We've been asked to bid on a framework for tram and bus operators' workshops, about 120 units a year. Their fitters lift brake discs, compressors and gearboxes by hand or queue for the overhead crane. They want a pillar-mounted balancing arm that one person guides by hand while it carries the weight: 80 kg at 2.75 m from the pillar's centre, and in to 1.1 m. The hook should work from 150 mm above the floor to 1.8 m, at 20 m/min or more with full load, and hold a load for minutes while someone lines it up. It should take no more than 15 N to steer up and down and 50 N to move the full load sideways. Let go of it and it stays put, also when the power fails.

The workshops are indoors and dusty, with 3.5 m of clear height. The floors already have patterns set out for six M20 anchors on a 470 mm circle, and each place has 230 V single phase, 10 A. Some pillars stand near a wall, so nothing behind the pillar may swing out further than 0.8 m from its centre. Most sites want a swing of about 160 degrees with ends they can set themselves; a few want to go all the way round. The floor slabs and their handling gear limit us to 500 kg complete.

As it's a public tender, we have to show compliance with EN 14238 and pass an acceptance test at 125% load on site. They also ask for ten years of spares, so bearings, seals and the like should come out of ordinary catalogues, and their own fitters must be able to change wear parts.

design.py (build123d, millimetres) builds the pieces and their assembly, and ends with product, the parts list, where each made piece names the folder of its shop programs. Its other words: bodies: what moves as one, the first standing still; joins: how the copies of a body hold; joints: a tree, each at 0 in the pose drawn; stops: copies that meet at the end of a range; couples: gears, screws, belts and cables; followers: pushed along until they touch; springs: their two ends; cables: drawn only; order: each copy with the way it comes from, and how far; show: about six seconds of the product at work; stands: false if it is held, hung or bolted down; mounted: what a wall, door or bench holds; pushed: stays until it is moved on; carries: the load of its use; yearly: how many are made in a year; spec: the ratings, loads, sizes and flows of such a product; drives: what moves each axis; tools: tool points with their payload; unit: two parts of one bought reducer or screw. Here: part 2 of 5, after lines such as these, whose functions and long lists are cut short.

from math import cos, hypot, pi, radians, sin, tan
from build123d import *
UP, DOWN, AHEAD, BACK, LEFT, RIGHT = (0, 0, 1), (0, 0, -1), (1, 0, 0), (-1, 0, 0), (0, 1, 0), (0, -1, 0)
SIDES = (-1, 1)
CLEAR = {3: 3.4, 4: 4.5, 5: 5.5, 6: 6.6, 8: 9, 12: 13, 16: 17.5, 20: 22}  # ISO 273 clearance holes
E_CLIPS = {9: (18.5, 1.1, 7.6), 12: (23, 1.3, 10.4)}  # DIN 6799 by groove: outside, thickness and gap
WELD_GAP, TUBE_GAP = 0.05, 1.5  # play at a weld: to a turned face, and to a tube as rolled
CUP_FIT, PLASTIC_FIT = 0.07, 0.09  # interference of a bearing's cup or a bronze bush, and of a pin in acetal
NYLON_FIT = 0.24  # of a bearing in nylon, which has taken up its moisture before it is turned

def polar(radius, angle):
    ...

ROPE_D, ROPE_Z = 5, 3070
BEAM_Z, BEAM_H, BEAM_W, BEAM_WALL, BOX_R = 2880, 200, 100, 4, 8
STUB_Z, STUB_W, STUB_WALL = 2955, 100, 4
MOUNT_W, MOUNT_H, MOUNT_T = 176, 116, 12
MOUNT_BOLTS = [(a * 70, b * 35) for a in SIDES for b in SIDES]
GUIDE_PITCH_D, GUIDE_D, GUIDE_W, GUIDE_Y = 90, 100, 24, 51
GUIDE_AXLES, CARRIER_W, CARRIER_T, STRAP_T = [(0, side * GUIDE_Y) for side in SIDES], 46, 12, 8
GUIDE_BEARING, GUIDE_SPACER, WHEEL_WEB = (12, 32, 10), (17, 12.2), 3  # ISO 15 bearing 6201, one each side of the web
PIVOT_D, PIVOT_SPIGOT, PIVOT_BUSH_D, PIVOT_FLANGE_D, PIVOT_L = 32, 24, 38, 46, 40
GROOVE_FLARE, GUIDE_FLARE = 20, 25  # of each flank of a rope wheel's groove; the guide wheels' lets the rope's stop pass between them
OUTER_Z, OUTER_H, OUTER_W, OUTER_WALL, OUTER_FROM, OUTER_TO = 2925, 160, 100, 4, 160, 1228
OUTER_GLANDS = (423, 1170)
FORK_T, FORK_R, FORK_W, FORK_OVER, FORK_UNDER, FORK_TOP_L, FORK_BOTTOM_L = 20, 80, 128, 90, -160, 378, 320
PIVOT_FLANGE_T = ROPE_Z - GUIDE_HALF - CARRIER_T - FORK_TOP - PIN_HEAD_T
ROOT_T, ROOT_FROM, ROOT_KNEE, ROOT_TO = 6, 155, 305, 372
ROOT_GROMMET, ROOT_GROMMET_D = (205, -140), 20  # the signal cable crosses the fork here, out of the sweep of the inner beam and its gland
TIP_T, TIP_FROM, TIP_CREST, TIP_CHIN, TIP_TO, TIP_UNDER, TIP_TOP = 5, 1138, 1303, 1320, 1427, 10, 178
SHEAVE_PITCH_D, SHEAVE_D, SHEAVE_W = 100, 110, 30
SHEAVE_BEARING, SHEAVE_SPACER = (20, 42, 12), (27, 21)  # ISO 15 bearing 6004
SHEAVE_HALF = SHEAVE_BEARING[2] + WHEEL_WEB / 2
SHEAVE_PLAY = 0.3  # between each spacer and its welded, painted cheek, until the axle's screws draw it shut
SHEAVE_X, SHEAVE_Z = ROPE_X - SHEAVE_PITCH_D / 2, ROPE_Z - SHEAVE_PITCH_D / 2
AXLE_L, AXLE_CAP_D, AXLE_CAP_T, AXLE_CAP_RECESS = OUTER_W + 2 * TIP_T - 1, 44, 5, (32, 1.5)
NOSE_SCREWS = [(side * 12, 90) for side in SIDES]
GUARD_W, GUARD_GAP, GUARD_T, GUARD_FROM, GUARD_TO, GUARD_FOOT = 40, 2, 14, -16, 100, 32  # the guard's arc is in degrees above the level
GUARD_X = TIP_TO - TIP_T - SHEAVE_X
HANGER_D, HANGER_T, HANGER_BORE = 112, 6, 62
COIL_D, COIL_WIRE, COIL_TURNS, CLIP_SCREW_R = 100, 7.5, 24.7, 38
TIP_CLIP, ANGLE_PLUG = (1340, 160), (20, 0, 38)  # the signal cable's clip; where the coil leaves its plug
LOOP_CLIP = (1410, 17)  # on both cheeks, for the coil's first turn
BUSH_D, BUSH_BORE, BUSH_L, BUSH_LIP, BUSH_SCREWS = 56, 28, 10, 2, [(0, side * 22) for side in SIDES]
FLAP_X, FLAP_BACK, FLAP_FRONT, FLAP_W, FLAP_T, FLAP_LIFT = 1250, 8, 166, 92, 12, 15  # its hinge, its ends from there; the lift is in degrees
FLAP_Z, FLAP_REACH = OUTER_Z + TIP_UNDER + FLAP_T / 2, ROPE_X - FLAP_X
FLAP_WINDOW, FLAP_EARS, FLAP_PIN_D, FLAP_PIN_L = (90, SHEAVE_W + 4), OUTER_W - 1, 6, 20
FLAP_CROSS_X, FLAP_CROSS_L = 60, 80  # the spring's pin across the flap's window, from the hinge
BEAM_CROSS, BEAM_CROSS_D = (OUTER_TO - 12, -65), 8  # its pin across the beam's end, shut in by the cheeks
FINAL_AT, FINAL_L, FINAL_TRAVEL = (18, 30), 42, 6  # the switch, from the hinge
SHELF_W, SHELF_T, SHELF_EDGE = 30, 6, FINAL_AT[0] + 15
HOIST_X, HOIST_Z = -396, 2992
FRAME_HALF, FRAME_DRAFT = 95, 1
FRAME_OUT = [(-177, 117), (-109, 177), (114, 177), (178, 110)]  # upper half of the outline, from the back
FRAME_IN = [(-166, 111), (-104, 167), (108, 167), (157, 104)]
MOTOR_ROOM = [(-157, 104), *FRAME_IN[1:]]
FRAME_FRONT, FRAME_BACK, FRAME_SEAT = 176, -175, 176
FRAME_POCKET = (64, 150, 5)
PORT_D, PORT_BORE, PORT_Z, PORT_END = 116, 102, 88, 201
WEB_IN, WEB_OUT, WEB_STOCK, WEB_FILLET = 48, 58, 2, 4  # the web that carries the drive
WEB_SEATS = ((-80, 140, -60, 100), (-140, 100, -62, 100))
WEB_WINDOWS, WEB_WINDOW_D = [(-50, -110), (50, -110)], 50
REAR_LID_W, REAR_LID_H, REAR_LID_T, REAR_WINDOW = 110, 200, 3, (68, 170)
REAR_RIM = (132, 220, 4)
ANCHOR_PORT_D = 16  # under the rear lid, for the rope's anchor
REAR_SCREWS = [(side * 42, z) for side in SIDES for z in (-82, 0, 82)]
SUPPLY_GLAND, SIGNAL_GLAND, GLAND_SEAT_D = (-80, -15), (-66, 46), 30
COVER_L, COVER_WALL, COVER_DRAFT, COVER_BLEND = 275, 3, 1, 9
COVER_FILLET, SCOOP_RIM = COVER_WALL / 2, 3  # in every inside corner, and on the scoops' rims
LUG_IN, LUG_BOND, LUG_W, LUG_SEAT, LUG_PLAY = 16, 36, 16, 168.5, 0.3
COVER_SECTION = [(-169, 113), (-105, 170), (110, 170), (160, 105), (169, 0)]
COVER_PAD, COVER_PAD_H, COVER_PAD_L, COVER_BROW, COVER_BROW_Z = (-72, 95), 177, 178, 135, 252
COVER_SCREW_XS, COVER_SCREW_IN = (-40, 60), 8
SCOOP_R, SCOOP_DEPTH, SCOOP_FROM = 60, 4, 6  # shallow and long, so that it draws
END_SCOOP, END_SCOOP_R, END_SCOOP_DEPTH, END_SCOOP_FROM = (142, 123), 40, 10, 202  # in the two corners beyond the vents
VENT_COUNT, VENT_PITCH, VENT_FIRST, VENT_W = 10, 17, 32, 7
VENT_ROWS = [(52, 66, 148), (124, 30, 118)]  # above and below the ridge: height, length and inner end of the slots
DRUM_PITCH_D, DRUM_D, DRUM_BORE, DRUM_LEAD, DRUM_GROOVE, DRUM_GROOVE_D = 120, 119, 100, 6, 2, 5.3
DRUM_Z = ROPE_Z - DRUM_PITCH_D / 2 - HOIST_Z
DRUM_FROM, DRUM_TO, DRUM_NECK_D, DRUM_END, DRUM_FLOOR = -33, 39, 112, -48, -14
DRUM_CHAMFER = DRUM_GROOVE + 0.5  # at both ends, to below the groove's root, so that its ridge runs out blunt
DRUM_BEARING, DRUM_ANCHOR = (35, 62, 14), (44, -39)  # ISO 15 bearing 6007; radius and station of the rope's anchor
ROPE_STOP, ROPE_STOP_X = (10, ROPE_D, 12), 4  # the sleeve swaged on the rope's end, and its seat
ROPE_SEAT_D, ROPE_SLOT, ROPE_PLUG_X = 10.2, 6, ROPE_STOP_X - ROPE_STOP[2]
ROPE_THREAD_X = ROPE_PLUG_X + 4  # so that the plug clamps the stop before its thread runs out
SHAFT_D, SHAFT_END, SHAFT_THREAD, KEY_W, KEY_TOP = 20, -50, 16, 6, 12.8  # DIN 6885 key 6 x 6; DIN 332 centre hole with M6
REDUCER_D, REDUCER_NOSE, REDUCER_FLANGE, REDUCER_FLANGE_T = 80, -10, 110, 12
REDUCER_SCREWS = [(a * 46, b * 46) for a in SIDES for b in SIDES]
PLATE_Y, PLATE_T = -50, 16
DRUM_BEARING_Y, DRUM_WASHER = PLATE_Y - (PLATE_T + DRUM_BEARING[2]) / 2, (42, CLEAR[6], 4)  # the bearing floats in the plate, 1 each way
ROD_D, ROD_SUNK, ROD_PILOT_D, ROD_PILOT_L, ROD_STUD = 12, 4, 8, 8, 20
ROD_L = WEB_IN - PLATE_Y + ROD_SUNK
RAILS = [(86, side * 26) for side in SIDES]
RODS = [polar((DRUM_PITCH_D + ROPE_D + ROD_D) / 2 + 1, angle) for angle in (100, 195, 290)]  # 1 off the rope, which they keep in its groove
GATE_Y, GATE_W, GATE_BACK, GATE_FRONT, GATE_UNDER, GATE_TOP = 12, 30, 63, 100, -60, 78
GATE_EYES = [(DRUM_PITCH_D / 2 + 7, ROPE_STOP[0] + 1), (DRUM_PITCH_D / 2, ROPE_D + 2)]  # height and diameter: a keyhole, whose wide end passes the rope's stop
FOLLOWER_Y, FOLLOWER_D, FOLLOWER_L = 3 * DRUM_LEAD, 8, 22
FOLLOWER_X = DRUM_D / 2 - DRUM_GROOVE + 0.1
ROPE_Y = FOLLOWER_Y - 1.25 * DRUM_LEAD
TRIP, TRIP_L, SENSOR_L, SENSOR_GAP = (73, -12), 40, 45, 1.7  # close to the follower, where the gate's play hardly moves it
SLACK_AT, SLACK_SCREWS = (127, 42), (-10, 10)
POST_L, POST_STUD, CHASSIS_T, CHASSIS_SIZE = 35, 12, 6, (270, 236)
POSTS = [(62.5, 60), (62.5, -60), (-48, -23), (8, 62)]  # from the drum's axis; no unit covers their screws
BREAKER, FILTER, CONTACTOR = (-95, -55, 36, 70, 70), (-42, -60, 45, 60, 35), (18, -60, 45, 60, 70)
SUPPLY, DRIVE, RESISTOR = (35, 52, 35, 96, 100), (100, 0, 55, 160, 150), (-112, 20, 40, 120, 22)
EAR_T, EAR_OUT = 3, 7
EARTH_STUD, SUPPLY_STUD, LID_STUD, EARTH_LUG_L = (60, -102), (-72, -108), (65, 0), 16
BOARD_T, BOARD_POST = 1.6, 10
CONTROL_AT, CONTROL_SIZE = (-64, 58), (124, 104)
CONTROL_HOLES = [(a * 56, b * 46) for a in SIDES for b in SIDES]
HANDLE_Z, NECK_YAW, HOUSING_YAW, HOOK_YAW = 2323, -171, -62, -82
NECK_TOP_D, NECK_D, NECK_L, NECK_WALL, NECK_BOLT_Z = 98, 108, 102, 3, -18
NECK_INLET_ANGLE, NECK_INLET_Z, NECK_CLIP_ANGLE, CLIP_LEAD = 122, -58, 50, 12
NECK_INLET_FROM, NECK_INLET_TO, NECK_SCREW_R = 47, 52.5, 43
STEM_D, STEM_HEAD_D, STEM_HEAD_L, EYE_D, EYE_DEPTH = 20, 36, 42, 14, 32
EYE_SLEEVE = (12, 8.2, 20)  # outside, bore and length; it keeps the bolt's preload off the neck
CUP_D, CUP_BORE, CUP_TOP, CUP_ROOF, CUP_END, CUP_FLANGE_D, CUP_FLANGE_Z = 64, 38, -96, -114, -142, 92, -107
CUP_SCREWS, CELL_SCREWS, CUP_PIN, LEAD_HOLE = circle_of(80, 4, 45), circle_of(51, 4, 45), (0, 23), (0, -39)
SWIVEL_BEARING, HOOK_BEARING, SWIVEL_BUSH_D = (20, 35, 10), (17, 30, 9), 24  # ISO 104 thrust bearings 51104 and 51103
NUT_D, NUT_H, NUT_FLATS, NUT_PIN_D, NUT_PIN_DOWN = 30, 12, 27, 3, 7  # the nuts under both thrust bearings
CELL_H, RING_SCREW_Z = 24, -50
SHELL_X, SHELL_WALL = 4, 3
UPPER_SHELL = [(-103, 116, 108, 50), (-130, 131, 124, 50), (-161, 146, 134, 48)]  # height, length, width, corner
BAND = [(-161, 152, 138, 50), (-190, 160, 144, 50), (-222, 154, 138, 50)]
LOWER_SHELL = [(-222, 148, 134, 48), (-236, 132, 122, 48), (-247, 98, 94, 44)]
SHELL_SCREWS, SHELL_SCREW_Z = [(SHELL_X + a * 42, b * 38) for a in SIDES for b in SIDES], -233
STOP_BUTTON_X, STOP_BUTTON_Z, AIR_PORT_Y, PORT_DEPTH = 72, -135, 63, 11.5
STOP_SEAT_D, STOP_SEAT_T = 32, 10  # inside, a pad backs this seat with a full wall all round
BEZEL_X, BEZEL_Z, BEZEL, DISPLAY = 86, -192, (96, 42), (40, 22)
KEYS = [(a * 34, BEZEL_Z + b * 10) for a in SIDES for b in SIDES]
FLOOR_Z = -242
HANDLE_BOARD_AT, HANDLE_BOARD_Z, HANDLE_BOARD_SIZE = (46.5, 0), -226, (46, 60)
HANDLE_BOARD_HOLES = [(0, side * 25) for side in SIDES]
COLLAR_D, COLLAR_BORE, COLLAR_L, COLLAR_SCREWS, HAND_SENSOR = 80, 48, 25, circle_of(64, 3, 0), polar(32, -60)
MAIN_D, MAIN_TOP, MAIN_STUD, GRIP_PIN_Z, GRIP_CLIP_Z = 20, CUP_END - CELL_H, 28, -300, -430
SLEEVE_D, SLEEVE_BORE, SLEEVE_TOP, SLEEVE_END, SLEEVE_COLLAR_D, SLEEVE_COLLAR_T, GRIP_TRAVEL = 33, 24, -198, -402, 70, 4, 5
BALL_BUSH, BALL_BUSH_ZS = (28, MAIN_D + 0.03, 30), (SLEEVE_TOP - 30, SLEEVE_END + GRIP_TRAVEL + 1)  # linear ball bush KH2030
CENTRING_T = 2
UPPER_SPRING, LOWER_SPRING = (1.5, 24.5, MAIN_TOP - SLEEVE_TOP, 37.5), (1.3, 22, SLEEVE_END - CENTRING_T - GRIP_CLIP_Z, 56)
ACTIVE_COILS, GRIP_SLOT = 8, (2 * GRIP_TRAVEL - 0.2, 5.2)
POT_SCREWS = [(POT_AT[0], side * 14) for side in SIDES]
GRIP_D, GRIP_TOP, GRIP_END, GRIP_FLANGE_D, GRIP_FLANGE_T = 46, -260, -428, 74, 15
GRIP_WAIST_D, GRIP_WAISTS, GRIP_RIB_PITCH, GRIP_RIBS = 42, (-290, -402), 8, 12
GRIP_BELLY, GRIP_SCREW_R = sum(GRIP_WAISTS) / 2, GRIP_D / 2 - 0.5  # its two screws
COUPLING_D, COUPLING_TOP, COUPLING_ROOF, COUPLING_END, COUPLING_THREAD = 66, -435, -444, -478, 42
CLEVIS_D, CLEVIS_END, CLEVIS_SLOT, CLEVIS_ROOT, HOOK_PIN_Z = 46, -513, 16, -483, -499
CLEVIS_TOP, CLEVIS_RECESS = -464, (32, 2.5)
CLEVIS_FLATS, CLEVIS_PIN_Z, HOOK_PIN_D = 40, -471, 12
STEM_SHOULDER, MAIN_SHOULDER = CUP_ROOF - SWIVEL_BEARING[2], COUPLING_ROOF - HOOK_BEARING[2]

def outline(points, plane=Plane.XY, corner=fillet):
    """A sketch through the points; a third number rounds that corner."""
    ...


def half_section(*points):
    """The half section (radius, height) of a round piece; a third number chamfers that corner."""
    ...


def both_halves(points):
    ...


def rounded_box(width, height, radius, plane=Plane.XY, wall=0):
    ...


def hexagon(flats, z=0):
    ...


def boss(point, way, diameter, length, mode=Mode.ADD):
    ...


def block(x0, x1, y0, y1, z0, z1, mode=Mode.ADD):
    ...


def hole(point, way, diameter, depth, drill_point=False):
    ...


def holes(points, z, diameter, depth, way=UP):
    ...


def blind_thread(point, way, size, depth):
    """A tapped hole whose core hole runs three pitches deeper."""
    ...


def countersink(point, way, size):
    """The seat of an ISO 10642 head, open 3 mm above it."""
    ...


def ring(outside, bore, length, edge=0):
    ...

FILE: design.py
def make_root_plate():
    with BuildPart() as part:
        extrude(outline([(ROOT_FROM, FORK_UNDER), (ROOT_KNEE, FORK_UNDER), (ROOT_TO, -OUTER_H / 2), (ROOT_TO, FORK_OVER), (ROOT_FROM, FORK_OVER)]), ROOT_T)
        holes([ROOT_GROMMET], 0, ROOT_GROMMET_D, ROOT_T)
    return part.part


def make_outer_beam():
    with BuildPart() as part:
        extrude(rounded_box(OUTER_W, OUTER_H, BOX_R, Plane.YZ.offset(OUTER_FROM), OUTER_WALL), OUTER_TO - OUTER_FROM)
        holes([(x, 0) for x in OUTER_GLANDS], -OUTER_H / 2, 25, OUTER_WALL)
        hole((BEAM_CROSS[0], -OUTER_W / 2, BEAM_CROSS[1]), LEFT, BEAM_CROSS_D + 0.2, OUTER_W)
    return part.part


def make_tip_cheek():
    with BuildPart() as part:
        extrude(outline([(TIP_FROM, -OUTER_H / 2), (OUTER_TO, -OUTER_H / 2), (TIP_CHIN, TIP_UNDER, 5), (TIP_TO, TIP_UNDER),
                         (TIP_TO, TIP_TOP), (TIP_CREST, TIP_TOP), (TIP_FROM, OUTER_H / 2)]), TIP_T)
        holes([(SHEAVE_X, SHEAVE_Z - OUTER_Z)], 0, SHEAVE_BEARING[0] + 0.2, TIP_T)
        holes([TIP_CLIP, LOOP_CLIP], 0, 4, TIP_T)
        holes([(FLAP_X, FLAP_Z - OUTER_Z)], 0, FLAP_PIN_D + 0.2, TIP_T)
    return part.part


def make_nose_plate():
    with BuildPart() as part:
        block(-OUTER_W / 2, OUTER_W / 2, TIP_UNDER, TIP_TOP - TIP_T, 0, TIP_T)
        holes(NOSE_SCREWS, 0, CLEAR[4], TIP_T)
        for x, y in NOSE_SCREWS:
            countersink((x, y, TIP_T), DOWN, 4)
    return part.part


def make_rope_guard():
    """Follows the sheave's rim closer than half the rope, so that a slack rope stays in its groove."""
    inner, outer = SHEAVE_D / 2 + GUARD_GAP, SHEAVE_D / 2 + GUARD_GAP + GUARD_T
    (low_x, low), (top_x, top) = polar(inner, GUARD_FROM), polar(inner, GUARD_TO)
    with BuildPart() as part:
        with BuildSketch():
            add(outline([(low_x, low), (GUARD_X, low), (GUARD_X, low + GUARD_FOOT), (outer / 2, outer, 20), (top_x, outer), (top_x, top), (0, 0)]))
            Circle(inner, mode=Mode.SUBTRACT)
        extrude(amount=GUARD_W / 2, both=True)
        for y, z in NOSE_SCREWS:
            blind_thread((GUARD_X, OUTER_Z + z - SHEAVE_Z, y), BACK, 4, 17)
    return part.part


def make_roof_plate():
    with BuildPart() as part:
        block(TIP_CREST, TIP_TO, -OUTER_W / 2, OUTER_W / 2, 0, TIP_T)
    return part.part


def make_coil_hanger():
    with BuildPart() as part:
        add(ring(HANGER_D, HANGER_BORE, HANGER_T))
        holes([(CLIP_SCREW_R, 0)], 0, 4, HANGER_T)
    return part.part


def make_rope_bush():
    """The rope runs clear of it up to 7 degrees off plumb. Unscrewed, it slips over the rope's eye."""
    with BuildPart() as part:
        revolve(half_section((BUSH_BORE / 2, 0, BUSH_LIP), (BUSH_D / 2, 0, 0.5), (BUSH_D / 2, BUSH_L, 0.5), (BUSH_BORE / 2, BUSH_L, BUSH_LIP)), Axis.Z)
        holes(BUSH_SCREWS, 0, CLEAR[4], BUSH_L)
    return part.part


def make_limit_flap():
    """From its hinge. Its spring holds it down on the coil's hanger, and it carries the rope bush."""
    length, width = FLAP_WINDOW
    with BuildPart() as part:
        with BuildSketch():
            add(outline(both_halves([(-FLAP_BACK, FLAP_EARS / 2, 2), (FLAP_BACK, FLAP_EARS / 2), (2 * FLAP_BACK, FLAP_W / 2), (FLAP_FRONT, FLAP_W / 2, 10)])))
            with Locations((FLAP_REACH - length / 2, 0)):
                SlotCenterToCenter(length, width, mode=Mode.SUBTRACT)
        extrude(amount=FLAP_T / 2, both=True)
        holes([(FLAP_REACH + x, y) for x, y in BUSH_SCREWS], -FLAP_T / 2, 4, FLAP_T)
        for side in SIDES:
            hole((0, side * FLAP_EARS / 2, 0), (0, -side, 0), FLAP_PIN_D, FLAP_PIN_L - TIP_T, True)
        hole((FLAP_CROSS_X, -FLAP_W / 2, 0), LEFT, FLAP_PIN_D, FLAP_W)
    return part.part


def make_switch_shelf():
    """Carries the final limit's switch, and ends the flap's lift before the switch bottoms."""
    with BuildPart() as part:
        block(SHELF_EDGE - SHELF_W, SHELF_EDGE, -OUTER_W / 2, OUTER_W / 2, 0, SHELF_T)
        holes([FINAL_AT], 0, 12, SHELF_T)
    return part.part


def rope_wheel(outside, pitch_d, width, bearing, flare=GROOVE_FLARE):
    """A nylon wheel with a flared, round-bottomed groove; its web is caught between two bearings."""
    seat, lip, groove = (bearing[1] - NYLON_FIT) / 2, bearing[1] / 2 - 2, ROPE_D / 2 + 0.3
    centre = pitch_d / 2 - ROPE_D / 2 + groove
    (aside, down), (out, spread) = polar(groove, flare), polar(outside - pitch_d, flare)
    with BuildPart() as part:
        revolve(half_section(*both_halves([(lip, WHEEL_WEB / 2), (seat, WHEEL_WEB / 2), (seat, width / 2, 0.8), (outside / 2, width / 2, 2)])), Axis.Z)
        with BuildSketch(Plane.XZ):
            add(outline(both_halves([(centre - down, aside), (centre - down + out, aside + spread)])))
            with Locations((centre, 0)):
                Circle(groove)
        revolve(axis=Axis.Z, mode=Mode.SUBTRACT)
    return part.part


def make_guide_wheel():
    return rope_wheel(GUIDE_D, GUIDE_PITCH_D, GUIDE_W, GUIDE_BEARING, GUIDE_FLARE)


def make_guide_spacer():
    return ring(*GUIDE_SPACER, WHEEL_WEB)


def carrier_outline():
    with BuildSketch() as sketch:
        SlotCenterToCenter(2 * GUIDE_Y, CARRIER_W, rotation=90)
    return sketch.sketch


def make_rope_carrier():
    """Carries both guide wheels. The rope swings it through half the fold, and so passes the elbow's axis between 6 inside and 28 outside."""
    with BuildPart() as part:
        extrude(carrier_outline(), CARRIER_T)
        holes(GUIDE_AXLES, 0, 12, CARRIER_T)
        holes([(0, 0)], 0, PIVOT_SPIGOT, CARRIER_T)
    return part.part


def make_carrier_strap():
    """Ties the wheels' axles, and keeps the rope in."""
    with BuildPart() as part:
        extrude(carrier_outline(), STRAP_T)
        holes(GUIDE_AXLES, 0, CLEAR[12], STRAP_T)
    return part.part


def make_carrier_pivot():
    shank, spigot = PIVOT_D / 2 - 0.01, PIVOT_SPIGOT / 2 - WELD_GAP
    with BuildPart() as part:
        revolve(half_section((0, -PIVOT_L), (shank, -PIVOT_L, 1), (shank, 0), (spigot, 0), (spigot, CARRIER_T - 2, 0.5), (0, CARRIER_T - 2)), Axis.Z)
    return part.part


def make_pivot_bush():
    """Greased, so that the carrier follows the rope with little lag."""
    radius, bore, flange = (PIVOT_BUSH_D + CUP_FIT) / 2, PIVOT_D / 2 + 0.05, PIVOT_FLANGE_D / 2
    with BuildPart() as part:
        revolve(half_section((bore, -PIVOT_L, 0.5), (radius, -PIVOT_L, 0.8), (radius, 0), (flange, 0), (flange, PIVOT_FLANGE_T, 0.5), (bore, PIVOT_FLANGE_T, 0.5)), Axis.Z)
    return part.part


def make_sheave():
    return rope_wheel(SHEAVE_D, SHEAVE_PITCH_D, SHEAVE_W, SHEAVE_BEARING)


def make_sheave_axle():
    radius = SHEAVE_BEARING[0] / 2 - 0.005
    with BuildPart() as part:
        revolve(half_section((0, 0), (radius, 0, 1), (radius, AXLE_L, 1), (0, AXLE_L)), Axis.Z)
        blind_thread((0, 0, 0), UP, 8, 18)
        blind_thread((0, 0, AXLE_L), DOWN, 8, 18)
    return part.part


def make_sheave_spacer():
    return ring(*SHEAVE_SPACER, OUTER_W / 2 - SHEAVE_HALF - SHEAVE_PLAY)


def make_sheave_shim():
    """Between the bearings' inner rings."""
    return ring(*SHEAVE_SPACER, WHEEL_WEB)


def make_axle_cap():
    bore, recess, floor = CLEAR[8] / 2, AXLE_CAP_RECESS[0] / 2, AXLE_CAP_T - AXLE_CAP_RECESS[1]
    with BuildPart() as part:
        revolve(half_section((bore, 0, 0.8), (AXLE_CAP_D / 2, 0, 0.8), (AXLE_CAP_D / 2, AXLE_CAP_T, 0.8), (recess, AXLE_CAP_T, 0.5), (recess, floor), (bore, floor)), Axis.Z)
    return part.part


# Hoist

def octagon(points, y, grown):
    sketch = outline(both_halves([(*p, 10) for p in points]))
    return Plane.XZ.offset(-y) * (offset(sketch, grown, mode=Mode.PRIVATE) if grown else sketch)


def frame_room(points, floor, mouth):
    """The room on one side of the frame's web, drafted toward its mouth."""
    with BuildPart() as part:
        loft([octagon(points, y, (abs(y - mouth) - abs(mouth) + FRAME_HALF) * -tan(radians(FRAME_DRAFT))) for y in (floor, mouth)], ruled=True)
        fillet(part.faces().sort_by_distance((0, floor, 0))[0].edges(), WEB_FILLET)
    return part.part


def frame_core(stock=0):
    """The drum's room and the rope's port."""
    with BuildPart() as part:
        boss((100, 0, PORT_Z), AHEAD, PORT_BORE, PORT_END + stock - 100)
        block(100, FRAME_IN[-1][0] - 7, WEB_IN - WEB_STOCK, FRAME_HALF, 0, 180, Mode.SUBTRACT)
        add(frame_room(FRAME_IN, WEB_IN - WEB_STOCK, -FRAME_HALF - stock))
    return part.part


def frame_body(stock=0):
    """The frame before it is cored, drawn along y from its middle, with stock on the end faces."""
    end = FRAME_HALF + stock
    with BuildPart() as part:
        loft([octagon(FRAME_OUT, y, (FRAME_HALF - abs(y)) * tan(radians(FRAME_DRAFT))) for y in (-end, 0, end)], ruled=True)
        boss((110, 0, PORT_Z), AHEAD, PORT_D, PORT_END + stock - 110)
        width, height, rise = REAR_RIM
        rims = [(y, (FRAME_HALF - abs(y)) * tan(radians(FRAME_DRAFT))) for y in (-width / 2, 0, width / 2)]
        loft([rounded_box(2 * (rise + grown) + 8, height + 2 * grown, 3, Plane((FRAME_OUT[0][0] + 4, y, 0), AHEAD, RIGHT)) for y, grown in rims], ruled=True)
        add(frame_room(MOTOR_ROOM, WEB_OUT + WEB_STOCK, end), mode=Mode.SUBTRACT)
    return part.part


def corner_pocket(side):
    """The floor of the pocket in a rear corner of the frame."""
    (x0, z0), (x1, z1) = FRAME_OUT[:2]
    out = Vector(z0 - z1, 0, side * (x1 - x0)).normalized()
    return Plane(Vector((x0 + x1) / 2, 0, side * (z0 + z1) / 2) - out * FRAME_POCKET[2], x_dir=LEFT, z_dir=out)


def lug_seat(plane=Plane.XY):
    """Milled in the frame's cast wall, for a lug of the cover."""
    return rounded_box(LUG_W + 10, 10, 4.5, plane)


def cover_screw_xs(y):
    """The cover on the motor's side is the same piece, turned end for end."""
    return [-y * x for x in COVER_SCREW_XS]


def unit_screws(unit):
    return [(unit[0], unit[1] + side * (unit[3] / 2 + EAR_OUT)) for side in SIDES]


def about_drum(points):
    return [(x, DRUM_Z + z) for x, z in points]


def make_hoist_frame():
    mount_z, web = STUB_Z - HOIST_Z, WEB_OUT - WEB_IN
    with BuildPart() as part:
        add(frame_body())
        add(frame_core(), mode=Mode.SUBTRACT)
        block(FRAME_FRONT, PORT_END, -FRAME_HALF, FRAME_HALF, mount_z - MOUNT_H / 2 - 1, mount_z + MOUNT_H / 2 + 1, Mode.SUBTRACT)
        for y, z in MOUNT_BOLTS:
            hole((FRAME_FRONT, y, mount_z + z), BACK, 12, 26)
        hole((FRAME_FRONT, *SIGNAL_GLAND), AHEAD, GLAND_SEAT_D, 5)
        hole((FRAME_FRONT, *SIGNAL_GLAND), BACK, 20, 26)
        hole((*SUPPLY_GLAND, -FRAME_SEAT), DOWN, GLAND_SEAT_D, 5)
        hole((*SUPPLY_GLAND, -FRAME_SEAT), UP, 20, 15)
        rear = Plane((FRAME_BACK, 0, 0), x_dir=LEFT, z_dir=BACK)
        extrude(rounded_box(REAR_LID_W + 4, REAR_LID_H + 4, 10, rear), 10, mode=Mode.SUBTRACT)
        extrude(rounded_box(*REAR_WINDOW, 10, rear), -15, mode=Mode.SUBTRACT)
        hole((FRAME_BACK, DRUM_ANCHOR[1], DRUM_Z + DRUM_ANCHOR[0]), AHEAD, ANCHOR_PORT_D, 15)
        for y, z in REAR_SCREWS:
            hole((FRAME_BACK, y, z), AHEAD, 4, 15)
        for side in SIDES:
            extrude(rounded_box(FRAME_POCKET[1], FRAME_POCKET[0], 12, corner_pocket(side)), 10, mode=Mode.SUBTRACT)
            for y in SIDES:
                for x in cover_screw_xs(y):
                    seat = (x, y * (FRAME_HALF - COVER_SCREW_IN), side * FRAME_OUT[1][1])
                    hole(seat, (0, 0, -side), CLEAR[4], 14)
                    countersink(seat, (0, 0, -side), 4)
                    extrude(lug_seat(Plane((x, y * FRAME_HALF, side * (LUG_SEAT - 5)), AHEAD, (0, -y, 0))), LUG_IN + 1, mode=Mode.SUBTRACT)
        for (x0, x1, z0, z1), y in zip(WEB_SEATS, (WEB_IN - WEB_STOCK, WEB_OUT)):  # machined seats on the web
            extrude(rounded_box(x1 - x0, z1 - z0, 12, Plane(((x0 + x1) / 2, y, (z0 + z1) / 2), AHEAD, LEFT)), WEB_STOCK, mode=Mode.SUBTRACT)
        slack = [(SLACK_AT[0], SLACK_AT[1] + z) for z in SLACK_SCREWS]
        for points, d in ((about_drum([(0, 0)]), REDUCER_D), (about_drum(REDUCER_SCREWS), 8), (about_drum(RAILS + RODS), ROD_PILOT_D),
                          (about_drum([TRIP]), 12), (slack + unit_screws(RESISTOR), 4), (WEB_WINDOWS, WEB_WINDOW_D)):
            for x, z in points:
                hole((x, WEB_IN - WEB_STOCK, z), LEFT, d, web + 2 * WEB_STOCK)
    return part.part


def make_rear_lid():
    with BuildPart() as part:
        extrude(rounded_box(REAR_LID_W, REAR_LID_H, 8), REAR_LID_T)
        holes(REAR_SCREWS, 0, CLEAR[4], REAR_LID_T)
    return part.part


def cover_body(inset=0):
    """The faceted shape of a hoist cover with its edges blended, or with an inset the room inside it."""
    under = 2 * COVER_BLEND

    def facet(a, b, c):
        normal = (Vector(b) - Vector(a)).cross(Vector(c) - Vector(a))
        outward = normal if normal.dot(Vector(a) - Vector(0, 0, COVER_L / 2)) > 0 else -normal
        split(bisect_by=Plane(a, z_dir=outward).offset(-COVER_BLEND), keep=Keep.BOTTOM)

    def drafted(points, length):
        grown = under * tan(radians(COVER_DRAFT)) - COVER_BLEND
        mouth = offset(outline(both_halves(points), Plane.XY.offset(-under)), grown, kind=Kind.INTERSECTION, mode=Mode.PRIVATE)
        extrude(mouth, length + under - COVER_BLEND, taper=COVER_DRAFT)

    def scoop(corner, out, radius, depth, start):
        centre, foot = corner + out.normalized() * (radius - depth) + Vector(0, 0, start - inset), radius + inset
        section = [(0, 0), (foot, 0, COVER_FILLET + inset), (foot + COVER_PAD_L * tan(radians(COVER_DRAFT)), COVER_PAD_L), (0, COVER_PAD_L)]
        revolve(outline(section, Plane(centre, out, out.cross(Vector(UP)))), Axis(centre, UP), mode=Mode.SUBTRACT)
        fillet(part.edges(Select.NEW), COVER_FILLET if inset else SCOOP_RIM)

    (back, back_h), (heel, top), (toe, _), (front, front_h), (ridge, _) = COVER_SECTION
    rear, fore = COVER_PAD
    with BuildPart() as pad:
        drafted([(rear - 38, 120), (rear, COVER_PAD_H), (fore, COVER_PAD_H), (fore + 36, 120)], COVER_BROW_Z)
        for s in SIDES:
            facet((0, s * (COVER_PAD_H - 3), COVER_PAD_L), (1, s * (COVER_PAD_H - 3), COVER_PAD_L), (0, s * (COVER_BROW - 4), COVER_BROW_Z))
        offset(amount=COVER_BLEND - inset)
    with BuildPart() as part:
        drafted(COVER_SECTION, COVER_L)
        for s in SIDES:
            facet((0, s * top, 0), (1, s * top, 0), (0, s * COVER_BROW, COVER_BROW_Z))
            facet((0, s * COVER_BROW, COVER_BROW_Z), (1, s * COVER_BROW, COVER_BROW_Z), (0, s * 122, COVER_L))
            facet((back + 1, s * back_h, 0), (heel + 1, s * top, 0), (back + 1, s * 98, 240))
            facet((front, s * (front_h - 13), 245), (118, s * COVER_BROW, 245), (108, s * 122, COVER_L))
        facet((back, 0, 234), (back, 1, 234), (-140, 0, 258))
        facet((-140, 0, 258), (-140, 1, 258), (-80, 0, COVER_L))
        facet((ridge, 0, 247), (ridge, 1, 247), (145, 0, COVER_L))
        offset(amount=COVER_BLEND - inset)
        split(bisect_by=Plane.XY.offset(-COVER_WALL))
        add(split(pad.part, Plane.XY.offset(-COVER_WALL), mode=Mode.PRIVATE))
        fillet([edge for edge in part.edges(Select.NEW) if edge.center().Z > 0], COVER_FILLET + inset)
        for s in SIDES:
            scoop(Vector((back + heel) / 2 + 1, s * (back_h + top) / 2), Vector(back_h - top, s * (heel - back)), SCOOP_R, SCOOP_DEPTH, SCOOP_FROM)
            scoop(Vector(END_SCOOP[0], s * END_SCOOP[1]), Vector(top - front_h, s * (front - toe)), END_SCOOP_R, END_SCOOP_DEPTH, END_SCOOP_FROM)
        split(bisect_by=Plane.XY)
    return part.part


def cover_vents(start=COVER_SECTION[-1][0] + 1):
    """The slots, from in front of the cover to behind its wall."""
    with BuildPart() as part:
        for y, length, x in VENT_ROWS:
            with BuildSketch(Plane((start, 0, VENT_FIRST + (VENT_COUNT - 1) * VENT_PITCH / 2), LEFT, AHEAD)):
                with GridLocations(2 * y, VENT_PITCH, 2, VENT_COUNT):
                    SlotOverall(length, VENT_W)
            extrude(amount=x - start)
    return part.part


def make_hoist_cover():
    """The same cover closes both ends of the frame; its vents face the column over the electrics, and the back over the motor."""
    with BuildPart() as part:
        add(cover_body())
        add(cover_body(COVER_WALL), mode=Mode.SUBTRACT)
        add(cover_vents(), mode=Mode.SUBTRACT)
    return part.part


def make_cover_lug():
    """Bonded into the cover, it reaches into the frame and takes a screw."""
    lip, wall, slope = LUG_SEAT - LUG_PLAY, COVER_PAD_H - COVER_WALL, tan(radians(COVER_DRAFT))
    with BuildPart() as part:
        extrude(outline([(-LUG_IN, lip - 12, 2), (LUG_BOND, lip - 12, 2), (LUG_BOND, wall - LUG_BOND * slope), (7, wall - 7 * slope),
                         (7, lip, 5), (-LUG_IN, lip, 2)]), LUG_W / 2, both=True)
        hole((-COVER_SCREW_IN, lip, 0), RIGHT, 5, 12)
    return part.part


def drum_blank():
    """The drum as turned, before its groove is cut."""
    land, journal, bore = DRUM_D / 2, DRUM_BEARING[0] / 2, SHAFT_D / 2
    end, shoulder = DRUM_BEARING_Y + 0.5, DRUM_BEARING_Y + DRUM_BEARING[2]
    with BuildPart() as part:
        revolve(half_section(
            (bore, end, 0.5), (journal, end, 1), (journal, shoulder), (21.5, shoulder), (21.5, DRUM_END), (DRUM_NECK_D / 2, DRUM_END, 1),
            (DRUM_NECK_D / 2, DRUM_FROM), (land, DRUM_FROM, DRUM_CHAMFER), (land, DRUM_TO, DRUM_CHAMFER), (DRUM_BORE / 2, DRUM_TO, 1),
            (DRUM_BORE / 2, DRUM_FLOOR), (bore, DRUM_FLOOR)), Axis.Z)
    return part.part


def make_drum():
    """One right-hand groove takes the rope in a single layer."""
    land, root = DRUM_D / 2, DRUM_D / 2 - DRUM_GROOVE
    radius, station = DRUM_ANCHOR
    with BuildPart() as turn:
        with BuildLine():
            path = Helix(DRUM_LEAD, DRUM_LEAD, root)
        with BuildSketch(Plane.XZ):
            with Locations((root + DRUM_GROOVE_D / 2, 0)):
                Circle(DRUM_GROOVE_D / 2)
        sweep(path=path, is_frenet=True)
    with BuildPart() as part:
        add(drum_blank())
        block(0, KEY_TOP, -KEY_W / 2, KEY_W / 2, DRUM_BEARING_Y, DRUM_FLOOR, Mode.SUBTRACT)
        hole((-land, -radius, station), AHEAD, ROPE_SEAT_D, land + ROPE_STOP_X, True)
        hole((-land, -radius, station), AHEAD, 12, land + ROPE_THREAD_X)
        block(-land, land, -land, ROPE_D / 2 - radius, station - ROPE_SLOT / 2, station + ROPE_SLOT / 2, Mode.SUBTRACT)
        for k in range(DRUM_FROM // DRUM_LEAD, DRUM_TO // DRUM_LEAD + 1):
            with Locations((0, 0, k * DRUM_LEAD)):
                add(turn.part, mode=Mode.SUBTRACT)
    return part.part


def make_drum_washer():
    """Under the shaft's end screw, it clamps the bearing on the drum, and the drum against the reducer's shoulder."""
    return ring(*DRUM_WASHER)


def make_bearing_plate():
    """Closes the drum's cage, located on the rods' ends. Its seat runs right through, so the reducer alone holds the drum endwise."""
    seat = DRUM_BEARING[1] / 2
    with BuildPart() as part:
        extrude(outline(both_halves([(-80, 80, 14), (30, 80, 14), (102, 66, 14)])), PLATE_T)
        revolve(half_section((0, 0), (seat + 0.5, 0), (seat, 0.5), (seat, PLATE_T), (0, PLATE_T)), Axis.Z, mode=Mode.SUBTRACT)
        holes(RAILS + RODS, 0, CLEAR[6], PLATE_T)
        holes(RAILS + RODS, 0, ROD_D, ROD_SUNK)
        holes([TRIP], 0, 12, PLATE_T)
        holes(POSTS, 0, 6, PLATE_T)
    return part.part


def make_tie_rod():
    """Five locate the bearing plate from reamed holes in the web: two are the gate's rails, three keep the rope on the drum."""
    radius, pilot, relief, end = ROD_D / 2 - 0.01, ROD_PILOT_D / 2 - 0.01, ROD_L + ROD_PILOT_L, ROD_L + ROD_STUD
    with BuildPart() as part:
        revolve(half_section((0, 0), (radius, 0, 0.5), (radius, ROD_L), (pilot, ROD_L), (pilot, relief, 0.5), (2.3, relief), (2.3, relief + 2),
                             (3, relief + 2), (3, end, 0.7), (0, end)), Axis.Z)
        blind_thread((0, 0, 0), UP, 6, 15)
        hole((-ROD_D / 2, 0, 26), AHEAD, 3, ROD_D)  # for a tommy bar
    return part.part


def make_rope_gate():
    """Follows the drum's groove, leads the rope into it, and carries the rod that trips the upper and the lower limit."""
    with BuildPart() as part:
        extrude(outline([(x, y, 6) for x, y in ((GATE_BACK, GATE_UNDER), (GATE_FRONT, GATE_UNDER), (GATE_FRONT, GATE_TOP), (GATE_BACK, GATE_TOP))]), GATE_W / 2, both=True)
        holes(RAILS, -GATE_W / 2, ROD_D + 0.2, GATE_W)
        holes([TRIP], -GATE_W / 2, 8, GATE_W)
        hole((GATE_BACK, 0, GATE_Y - FOLLOWER_Y), AHEAD, FOLLOWER_D, GATE_FRONT - GATE_BACK)
        blind_thread((GATE_FRONT, 0, GATE_Y - FOLLOWER_Y), BACK, 10, GATE_FRONT - FOLLOWER_X - FOLLOWER_L + 2)
        for y, diameter in GATE_EYES:
            hole((GATE_BACK, y, GATE_Y - ROPE_Y), AHEAD, diameter, GATE_FRONT - GATE_BACK)
    return part.part

def make_follower_pin():
    """A set screw behind it sets how deep its ball end rides in the groove."""
    radius, nose = (FOLLOWER_D + PLASTIC_FIT) / 2, ROPE_D / 2
    with BuildPart() as part:
        with BuildSketch(Plane.XZ):
            with BuildLine():
                RadiusArc((0, 0), (nose, nose), -nose)
                Polyline((nose, nose), (nose, nose + 1), (radius, radius + 2), (radius, FOLLOWER_L - 0.5), (radius - 0.5, FOLLOWER_L), (0, FOLLOWER_L), (0, 0))
            make_face()
        revolve(axis=Axis.Z)
    return part.part


def board_posts():
    return [(CONTROL_AT[0] + x, CONTROL_AT[1] + y) for x, y in CONTROL_HOLES]


def make_chassis():
    """Carries the electrics, spreads the drive's heat, and comes out with them as one."""
    with BuildPart() as part:
        extrude(rounded_box(*CHASSIS_SIZE, 30), CHASSIS_T)
        for x, y in about_drum(POSTS):
            hole((x, y, 0), UP, CLEAR[6], CHASSIS_T)
            countersink((x, y, CHASSIS_T), DOWN, 6)
        holes([p for unit in (BREAKER, FILTER, CONTACTOR, SUPPLY, DRIVE) for p in unit_screws(unit)] + [EARTH_STUD, SUPPLY_STUD], 0, 4, CHASSIS_T)
        holes(board_posts(), 0, 3, CHASSIS_T)
    return part.part


def make_control_board():
    with BuildPart() as part:
        extrude(rounded_box(*CONTROL_SIZE, 3), BOARD_T)
        holes(CONTROL_HOLES, 0, 3.2, BOARD_T)
    return part.part


# Handle

def nut_end(shank, shoulder):
    """The half section of an M12 stud under a shoulder, against which its nut is drawn tight."""
    return [(shank, shoulder, 0.5), (4.7, shoulder), (4.7, shoulder - 2.5), (6, shoulder - 2.5), (6, shoulder - NUT_H, 1.2), (0, shoulder - NUT_H)]


def cross_hole(z, diameter, span, angle=0):
    hole((*polar(-span / 2, angle), z), (*polar(1, angle), 0), diameter, span)


def make_bearing_nut():
    """Carries a thrust bearing's whole washer."""
    with BuildPart() as part:
        revolve(half_section((6, 0), (NUT_D / 2, 0, 0.3), (NUT_D / 2, -NUT_H, 0.8), (6, -NUT_H)), Axis.Z)
        for side in SIDES:
            block(-NUT_D, NUT_D, side * NUT_FLATS / 2, side * NUT_D, -NUT_H, -4, Mode.SUBTRACT)
        cross_hole(-NUT_PIN_DOWN, NUT_PIN_D, NUT_D)
    return part.part


def make_stem():
    """Takes the rope's eye."""
    head, shank = STEM_HEAD_D / 2, STEM_D / 2 - 0.005
    with BuildPart() as part:
        revolve(half_section((0, 0), (head, 0, 1), (head, -STEM_HEAD_L, 0.5), (shank, -STEM_HEAD_L), *nut_end(shank, STEM_SHOULDER)), Axis.Z)
        cross_hole(STEM_SHOULDER - NUT_PIN_DOWN, NUT_PIN_D, STEM_D)
        blind_thread((0, head, NECK_BOLT_Z), RIGHT, 5, 6)
        hole((0, 0, 0), DOWN, EYE_D, EYE_DEPTH, True)
        hole((0, 0, NECK_BOLT_Z), AHEAD, 8.2, head)
        hole((0, 0, NECK_BOLT_Z), BACK, 8, head)
    return part.part


def make_neck():
    """Seats the coil and covers the slip ring."""
    top, foot, hub, seat = NECK_TOP_D / 2, NECK_D / 2, STEM_HEAD_D / 2 + 0.2, COIL_D / 2 + COIL_WIRE / 2 + 1
    with BuildPart() as part:
        revolve(half_section((hub, 0, 0.8), (seat, 0, 1), (seat, -6, 1), (top, -8), (foot, -NECK_L), (foot - NECK_WALL, -NECK_L),
                             (top - NECK_WALL, -10), (hub + 7, -10), (hub + 7, -30), (hub, -30, 0.8)), Axis.Z)
        for angle in range(30, 360, 60):
            with BuildSketch(Plane((*polar(foot + 3, angle), -NECK_L / 2 - 9), UP, (*polar(1, angle), 0.053))):
                SlotOverall(58, 12)
            extrude(amount=-6.2, mode=Mode.SUBTRACT)
        boss((hub + 2, 0, NECK_BOLT_Z), AHEAD, 20, top - hub - 3)
        hole((0, 0, NECK_BOLT_Z), AHEAD, EYE_SLEEVE[0] + 0.2, foot)
        hole((STEM_HEAD_D / 2 + EYE_SLEEVE[2] - 0.4, 0, NECK_BOLT_Z), AHEAD, 14, foot)
        boss((0, hub + 2, NECK_BOLT_Z), LEFT, 18, top - hub - 3)
        hole((0, 0, NECK_BOLT_Z), LEFT, CLEAR[5], foot)
        hole((0, NECK_SCREW_R, NECK_BOLT_Z), LEFT, 11, foot)
        inlet, out = (*polar(NECK_INLET_FROM, NECK_INLET_ANGLE), NECK_INLET_Z), (*polar(1, NECK_INLET_ANGLE), 0)
        boss(inlet, out, 24, NECK_INLET_TO - NECK_INLET_FROM)
        hole(inlet, out, 16.3, 20)
        hole((*polar(CLIP_SCREW_R, NECK_CLIP_ANGLE), 0), DOWN, 5, 10)
    return part.part


def make_swivel_cup():
    """Hangs on the stem, and carries the load cell and the shells."""
    radius, flange, bush, seat = CUP_D / 2, CUP_FLANGE_D / 2, SWIVEL_BUSH_D / 2, SWIVEL_BEARING[1] / 2 + 0.05
    with BuildPart() as part:
        revolve(half_section((bush, CUP_TOP, 0.5), (radius, CUP_TOP, 1), (radius, CUP_FLANGE_Z), (flange, CUP_FLANGE_Z, 0.5), (flange, CUP_FLANGE_Z - 7, 0.5),
                             (radius, CUP_FLANGE_Z - 7), (radius, CUP_END, 0.5), (CUP_BORE / 2, CUP_END, 0.5), (CUP_BORE / 2, CUP_ROOF - 5),
                             (seat, CUP_ROOF - 5, 0.5), (seat, CUP_ROOF), (bush, CUP_ROOF)), Axis.Z)
        holes(CUP_SCREWS, CUP_FLANGE_Z, 4, 7, DOWN)
        holes([LEAD_HOLE], CUP_FLANGE_Z, 7, 7, DOWN)
        hole((*CUP_PIN, CUP_TOP), DOWN, 4, 9, True)
        cross_hole(STEM_SHOULDER - NUT_PIN_DOWN, NUT_PIN_D + 1, CUP_D, NECK_YAW - HOUSING_YAW)  # to the nut's pin
        for x, y in CELL_SCREWS:
            blind_thread((x, y, CUP_END), UP, 5, 13)
    return part.part


def make_wear_sleeve():
    return ring(SWIVEL_BUSH_D + CUP_FIT, STEM_D + 0.1, CUP_TOP - CUP_ROOF - 1, 0.5)


def shell_body(rows, inset=0):
    """A smooth body through the rounded sections of the handle's housing."""
    with BuildPart() as part:
        loft([rounded_box(length - 2 * inset, width - 2 * inset, corner - inset, Plane((SHELL_X, 0, z))) for z, length, width, corner in rows])
    return part.part


def make_upper_shell():
    top, rim = UPPER_SHELL[0][0], UPPER_SHELL[-1][0]
    with BuildPart() as part:
        add(shell_body(UPPER_SHELL))
        with BuildPart(mode=Mode.SUBTRACT):
            add(shell_body(UPPER_SHELL, SHELL_WALL))
            block(-90, 90, -90, 90, CUP_FLANGE_Z, top + 1, Mode.SUBTRACT)
            for x, y in SHELL_SCREWS:
                boss((x, y, rim), UP, 11, 45, Mode.SUBTRACT)
            boss((STOP_BUTTON_X - STOP_SEAT_T, 0, STOP_BUTTON_Z), AHEAD, STOP_SEAT_D + 2 * SHELL_WALL, 2 * STOP_SEAT_T, Mode.SUBTRACT)
        holes([(0, 0)], top, CUP_D + 0.6, 4, DOWN)
        holes(CUP_SCREWS, top, CLEAR[4], 4, DOWN)
        holes([LEAD_HOLE], top, 7, 4, DOWN)
        holes(SHELL_SCREWS, rim, 5, 12)
        boss((STOP_BUTTON_X - STOP_SEAT_T, 0, STOP_BUTTON_Z), AHEAD, 30, STOP_SEAT_T)
        hole((STOP_BUTTON_X, 0, STOP_BUTTON_Z), AHEAD, STOP_SEAT_D, STOP_SEAT_T)
        hole((STOP_BUTTON_X, 0, STOP_BUTTON_Z), BACK, 16.3, 14)
        for side in SIDES:
            boss((0, side * (AIR_PORT_Y - 13), STOP_BUTTON_Z), (0, side, 0), 28, 13)
            hole((0, side * (AIR_PORT_Y - 5), STOP_BUTTON_Z), (0, side, 0), 23, 12)
            hole((0, side * (AIR_PORT_Y - 5), STOP_BUTTON_Z), (0, -side, 0), 12.3, 10)
    return part.part


def make_band():
    """The bumper round the housing, with the panel for display and keys."""
    top, bottom = BAND[0][0], BAND[-1][0]
    panel = Plane((BEZEL_X, 0, BEZEL_Z), LEFT, AHEAD)
    with BuildPart() as part:
        add(shell_body(BAND))
        extrude(rounded_box(*BEZEL, 12, panel), -24)
        with BuildPart(mode=Mode.SUBTRACT):
            add(shell_body(BAND, 2 * SHELL_WALL + 1))
            for x, y in SHELL_SCREWS:
                boss((x, y, bottom), UP, 11, top - bottom, Mode.SUBTRACT)
                block(x - 2, x + 2, y, 1.8 * y, bottom, top, Mode.SUBTRACT)
        holes(SHELL_SCREWS, bottom, CLEAR[4], top - bottom)
        extrude(rounded_box(DISPLAY[0] + 0.6, DISPLAY[1] + 0.6, 2, panel), -4, mode=Mode.SUBTRACT)
        extrude(rounded_box(DISPLAY[0] - 6, DISPLAY[1] - 6, 2, panel), -14, mode=Mode.SUBTRACT)
        for y, z in KEYS:
            hole((BEZEL_X, y, z), BACK, 12.3, 4)
            hole((BEZEL_X - 4, y, z), BACK, 18, 22)
    return part.part


def handle_board_holes():
    return [(HANDLE_BOARD_AT[0] + x, HANDLE_BOARD_AT[1] + y) for x, y in HANDLE_BOARD_HOLES]


def make_lower_shell():
    """Unscrewed, it slides down over the grip and bares the board."""
    rim, bottom = LOWER_SHELL[0][0], LOWER_SHELL[-1][0]
    with BuildPart() as part:
        add(shell_body(LOWER_SHELL))
        with BuildPart(mode=Mode.SUBTRACT):
            add(shell_body(LOWER_SHELL, SHELL_WALL + 1.5))
            block(-90, 90, -90, 90, bottom - 1, FLOOR_Z, Mode.SUBTRACT)
            for points, z in ((SHELL_SCREWS, rim), (handle_board_holes(), HANDLE_BOARD_Z)):
                for x, y in points:
                    boss((x, y, bottom), UP, 12 if z == rim else 8, z - bottom, Mode.SUBTRACT)
        floor = FLOOR_Z - bottom
        holes([(0, 0)], bottom, GRIP_D + 1, floor)
        holes(COLLAR_SCREWS, bottom, CLEAR[4], floor)
        holes([HAND_SENSOR], bottom, 9, floor)
        holes(POT_SCREWS, bottom, 4, floor)
        holes(SHELL_SCREWS, bottom, CLEAR[4], rim - bottom)
        holes(SHELL_SCREWS, bottom, 8, SHELL_SCREW_Z - bottom)
        holes(handle_board_holes(), HANDLE_BOARD_Z, 4, 8, DOWN)
    return part.part


def make_handle_board():
    with BuildPart() as part:
        extrude(rounded_box(*HANDLE_BOARD_SIZE, 3), BOARD_T)
        holes(HANDLE_BOARD_HOLES, 0, 3.2, BOARD_T)
    return part.part


def make_sensor_collar():
    with BuildPart() as part:
        revolve(half_section((COLLAR_BORE / 2, 0), (COLLAR_D / 2, 0), (COLLAR_D / 2, -COLLAR_L, 3), (COLLAR_BORE / 2, -COLLAR_L, 1)), Axis.Z)
        for x, y in COLLAR_SCREWS:
            blind_thread((x, y, 0), DOWN, 4, 13)
        holes([HAND_SENSOR], 0, 8, COLLAR_L, DOWN)
    return part.part


def make_main_shaft():
    """Carries the hook from the load cell, through the grip. An E-clip above the cell keeps it from unscrewing."""
    shank, tail, width = MAIN_D / 2, HOOK_BEARING[0] / 2 - 0.01, E_CLIPS[12][1] + 0.05
    top, groove = MAIN_TOP + MAIN_STUD, MAIN_TOP + CELL_H + 0.1
    with BuildPart() as part:
        revolve(half_section(
            (0, top), (8, top, 1), (8, groove + width), (6, groove + width), (6, groove), (8, groove), (8, MAIN_TOP + 3), (6.8, MAIN_TOP + 3), (6.8, MAIN_TOP),
            (shank, MAIN_TOP), (shank, SLEEVE_END, 0.5), (tail, SLEEVE_END), (tail, GRIP_CLIP_Z), (6, GRIP_CLIP_Z), (6, GRIP_CLIP_Z - width), (tail, GRIP_CLIP_Z - width),
            *nut_end(tail, MAIN_SHOULDER)), Axis.Z)
        cross_hole(GRIP_PIN_Z, 5, MAIN_D)
        cross_hole(MAIN_SHOULDER - NUT_PIN_DOWN, NUT_PIN_D, MAIN_D)
    return part.part


def make_grip_sleeve():
    """Rolls on the main shaft on two ball bushes, so that a push from the side doesn't bind it."""
    radius, bore, seat, under = SLEEVE_D / 2, SLEEVE_BORE / 2, BALL_BUSH[0] / 2 - 0.01, SLEEVE_TOP - SLEEVE_COLLAR_T
    upper, lower = BALL_BUSH_ZS[0], BALL_BUSH_ZS[1] + BALL_BUSH[2]
    with BuildPart() as part:
        revolve(half_section((seat, SLEEVE_TOP, 0.5), (SLEEVE_COLLAR_D / 2, SLEEVE_TOP, 0.5), (SLEEVE_COLLAR_D / 2, under, 0.5), (radius, under),
                             (radius, SLEEVE_END, 0.5), (seat, SLEEVE_END, 0.5), (seat, lower), (bore, lower), (bore, upper), (seat, upper)), Axis.Z)
        with BuildSketch(Plane((0, 0, GRIP_PIN_Z), UP, AHEAD)):
            SlotCenterToCenter(*GRIP_SLOT)
        extrude(amount=SLEEVE_D, both=True, mode=Mode.SUBTRACT)
        hole((0, -radius, GRIP_BELLY), LEFT, 4, SLEEVE_D)
    return part.part


def make_centring_washer():
    """Sprung against the main shaft's shoulder, it gives the grip its neutral."""
    bore, rim, hub = HOOK_BEARING[0] / 2 + 0.04, SLEEVE_D / 2 - 0.5, LOWER_SPRING[1] / 2 - LOWER_SPRING[0] - 0.1
    with BuildPart() as part:
        revolve(half_section((bore, 0), (rim, 0), (rim, -CENTRING_T), (hub, -CENTRING_T), (hub, -12, 0.3), (bore, -12)), Axis.Z)
    return part.part


def make_grip():
    """Bellied and ribbed; it slides over the sleeve and takes two screws."""
    radius, waist, bore, flange = GRIP_D / 2, GRIP_WAIST_D / 2, SLEEVE_D / 2 + 0.15, GRIP_END + GRIP_FLANGE_T
    upper, lower = GRIP_WAISTS
    with BuildPart() as part:
        with BuildSketch(Plane.XZ):
            add(outline([(bore + 1, GRIP_TOP), (radius, GRIP_TOP, 1), (radius, upper + 12), (waist, upper), (waist, flange, 6), (GRIP_FLANGE_D / 2, flange, 6),
                         (GRIP_FLANGE_D / 2, GRIP_END, 5), (bore, GRIP_END), (bore, GRIP_TOP - 1)]))
            with BuildLine():
                belly = ThreePointArc((waist, upper), (radius, GRIP_BELLY), (waist, lower))
                Line((waist, lower), (waist, upper))
            make_face()
            with Locations(*(belly @ (0.5 + (k - (GRIP_RIBS - 1) / 2) * GRIP_RIB_PITCH / (upper - lower)) + Vector(1.4, 0) for k in range(GRIP_RIBS))):
                Circle(2, mode=Mode.SUBTRACT)
        revolve(axis=Axis.Z)
        hole((0, -radius, GRIP_BELLY), LEFT, CLEAR[4], GRIP_D)
        for side in SIDES:
            countersink((0, side * GRIP_SCREW_R, GRIP_BELLY), (0, -side, 0), 4)
    return part.part


def make_coupling():
    """Turns on the main shaft's lower thrust bearing."""
    bore, seat, thread = HOOK_BEARING[0] / 2 + 0.05, HOOK_BEARING[1] / 2 + 0.05, COUPLING_THREAD / 2
    with BuildPart() as part:
        revolve(half_section((bore, COUPLING_TOP, 0.5), (COUPLING_D / 2, COUPLING_TOP, 2), (COUPLING_D / 2, COUPLING_END, 2), (thread, COUPLING_END),
                             (thread, COUPLING_END + 16), (thread - 0.8, COUPLING_END + 16), (thread - 0.8, COUPLING_ROOF - 4),
                             (seat, COUPLING_ROOF - 4, 0.5), (seat, COUPLING_ROOF), (bore, COUPLING_ROOF)), Axis.Z)
        cross_hole(MAIN_SHOULDER - NUT_PIN_DOWN, NUT_PIN_D + 1, COUPLING_D, HOUSING_YAW - HOOK_YAW)  # to the nut's pin
        cross_hole(CLEVIS_PIN_Z, 4, COUPLING_D)
    return part.part


def make_clevis():
    """Screwed home in the coupling, it is drilled with it and pinned."""
    radius, thread, top = CLEVIS_D / 2, COUPLING_THREAD / 2, CLEVIS_TOP
    with BuildPart() as part:
        revolve(half_section((0, top), (thread, top, 1.2), (thread, COUPLING_END + 3), (thread - 1.2, COUPLING_END + 3), (thread - 1.2, COUPLING_END),
                             (radius, COUPLING_END), (radius, CLEVIS_END, 4), (0, CLEVIS_END)), Axis.Z)
        block(-CLEVIS_SLOT / 2, CLEVIS_SLOT / 2, -radius, radius, CLEVIS_END, CLEVIS_ROOT, Mode.SUBTRACT)
        hole((0, 0, top), DOWN, *CLEVIS_RECESS)
        for side in SIDES:
            block(side * CLEVIS_FLATS / 2, side * radius, -radius, radius, CLEVIS_END, CLEVIS_ROOT, Mode.SUBTRACT)
        cross_hole(HOOK_PIN_Z, HOOK_PIN_D, CLEVIS_D)
        cross_hole(CLEVIS_PIN_Z, 4, CLEVIS_D)
    return part.part


def make_hook_pin():
    """Held by its head on one side of the clevis, and by an E-clip on the other."""
    shank, near, far = HOOK_PIN_D / 2 - 0.02, CLEVIS_FLATS + 0.2, CLEVIS_FLATS + 0.25 + E_CLIPS[9][1]
    with BuildPart() as part:
        revolve(half_section((0, -3), (9, -3, 1), (9, 0), (shank, 0), (shank, near), (4.5, near), (4.5, far), (shank, far), (shank, far + 3, 0.8), (0, far + 3)), Axis.Z)
    return part.part


# Bought parts

def shank(size, length):
    return [(0, -length), (size / 2, -length, min(0.6, 0.12 * size)), (size / 2, 0)]


def make_cap_screw(size, length):
    head, key = {3: (5.5, 2.5), 4: (7, 3), 5: (8.5, 4), 6: (10, 5), 8: (13, 6), 12: (18, 10)}[size]
    with BuildPart() as part:
        revolve(half_section(*shank(size, length), (head / 2, 0), (head / 2, size, size / 10), (0, size)), Axis.Z)
        extrude(hexagon(key, size), -0.55 * size, mode=Mode.SUBTRACT)
    return part.part


def make_button_screw(size, length):
    head, height, key = {4: (7.6, 2.2, 2.5), 6: (10.5, 3.3, 4)}[size]
    with BuildPart() as part:
        revolve(outline([(0, -length), (size / 2, -length), (size / 2, 0), (head / 2, 0), (head / 2, height, 0.85 * height), (0, height)], Plane.XZ), Axis.Z)
        extrude(hexagon(key, height), -0.6 * height, mode=Mode.SUBTRACT)
    return part.part


def make_countersunk_screw(size, length):
    with BuildPart() as part:
        revolve(half_section(*shank(size, length)[:2], (size / 2, -0.62 * size), (1.12 * size, 0), (0, 0)), Axis.Z)
        extrude(hexagon(0.65 * size), -0.45 * size, mode=Mode.SUBTRACT)
    return part.part


def make_set_screw(size, length):
    with BuildPart() as part:
        revolve(half_section(*shank(size, length), (0, 0)), Axis.Z)
        extrude(hexagon(size / 2), -0.4 * size, mode=Mode.SUBTRACT)
    return part.part
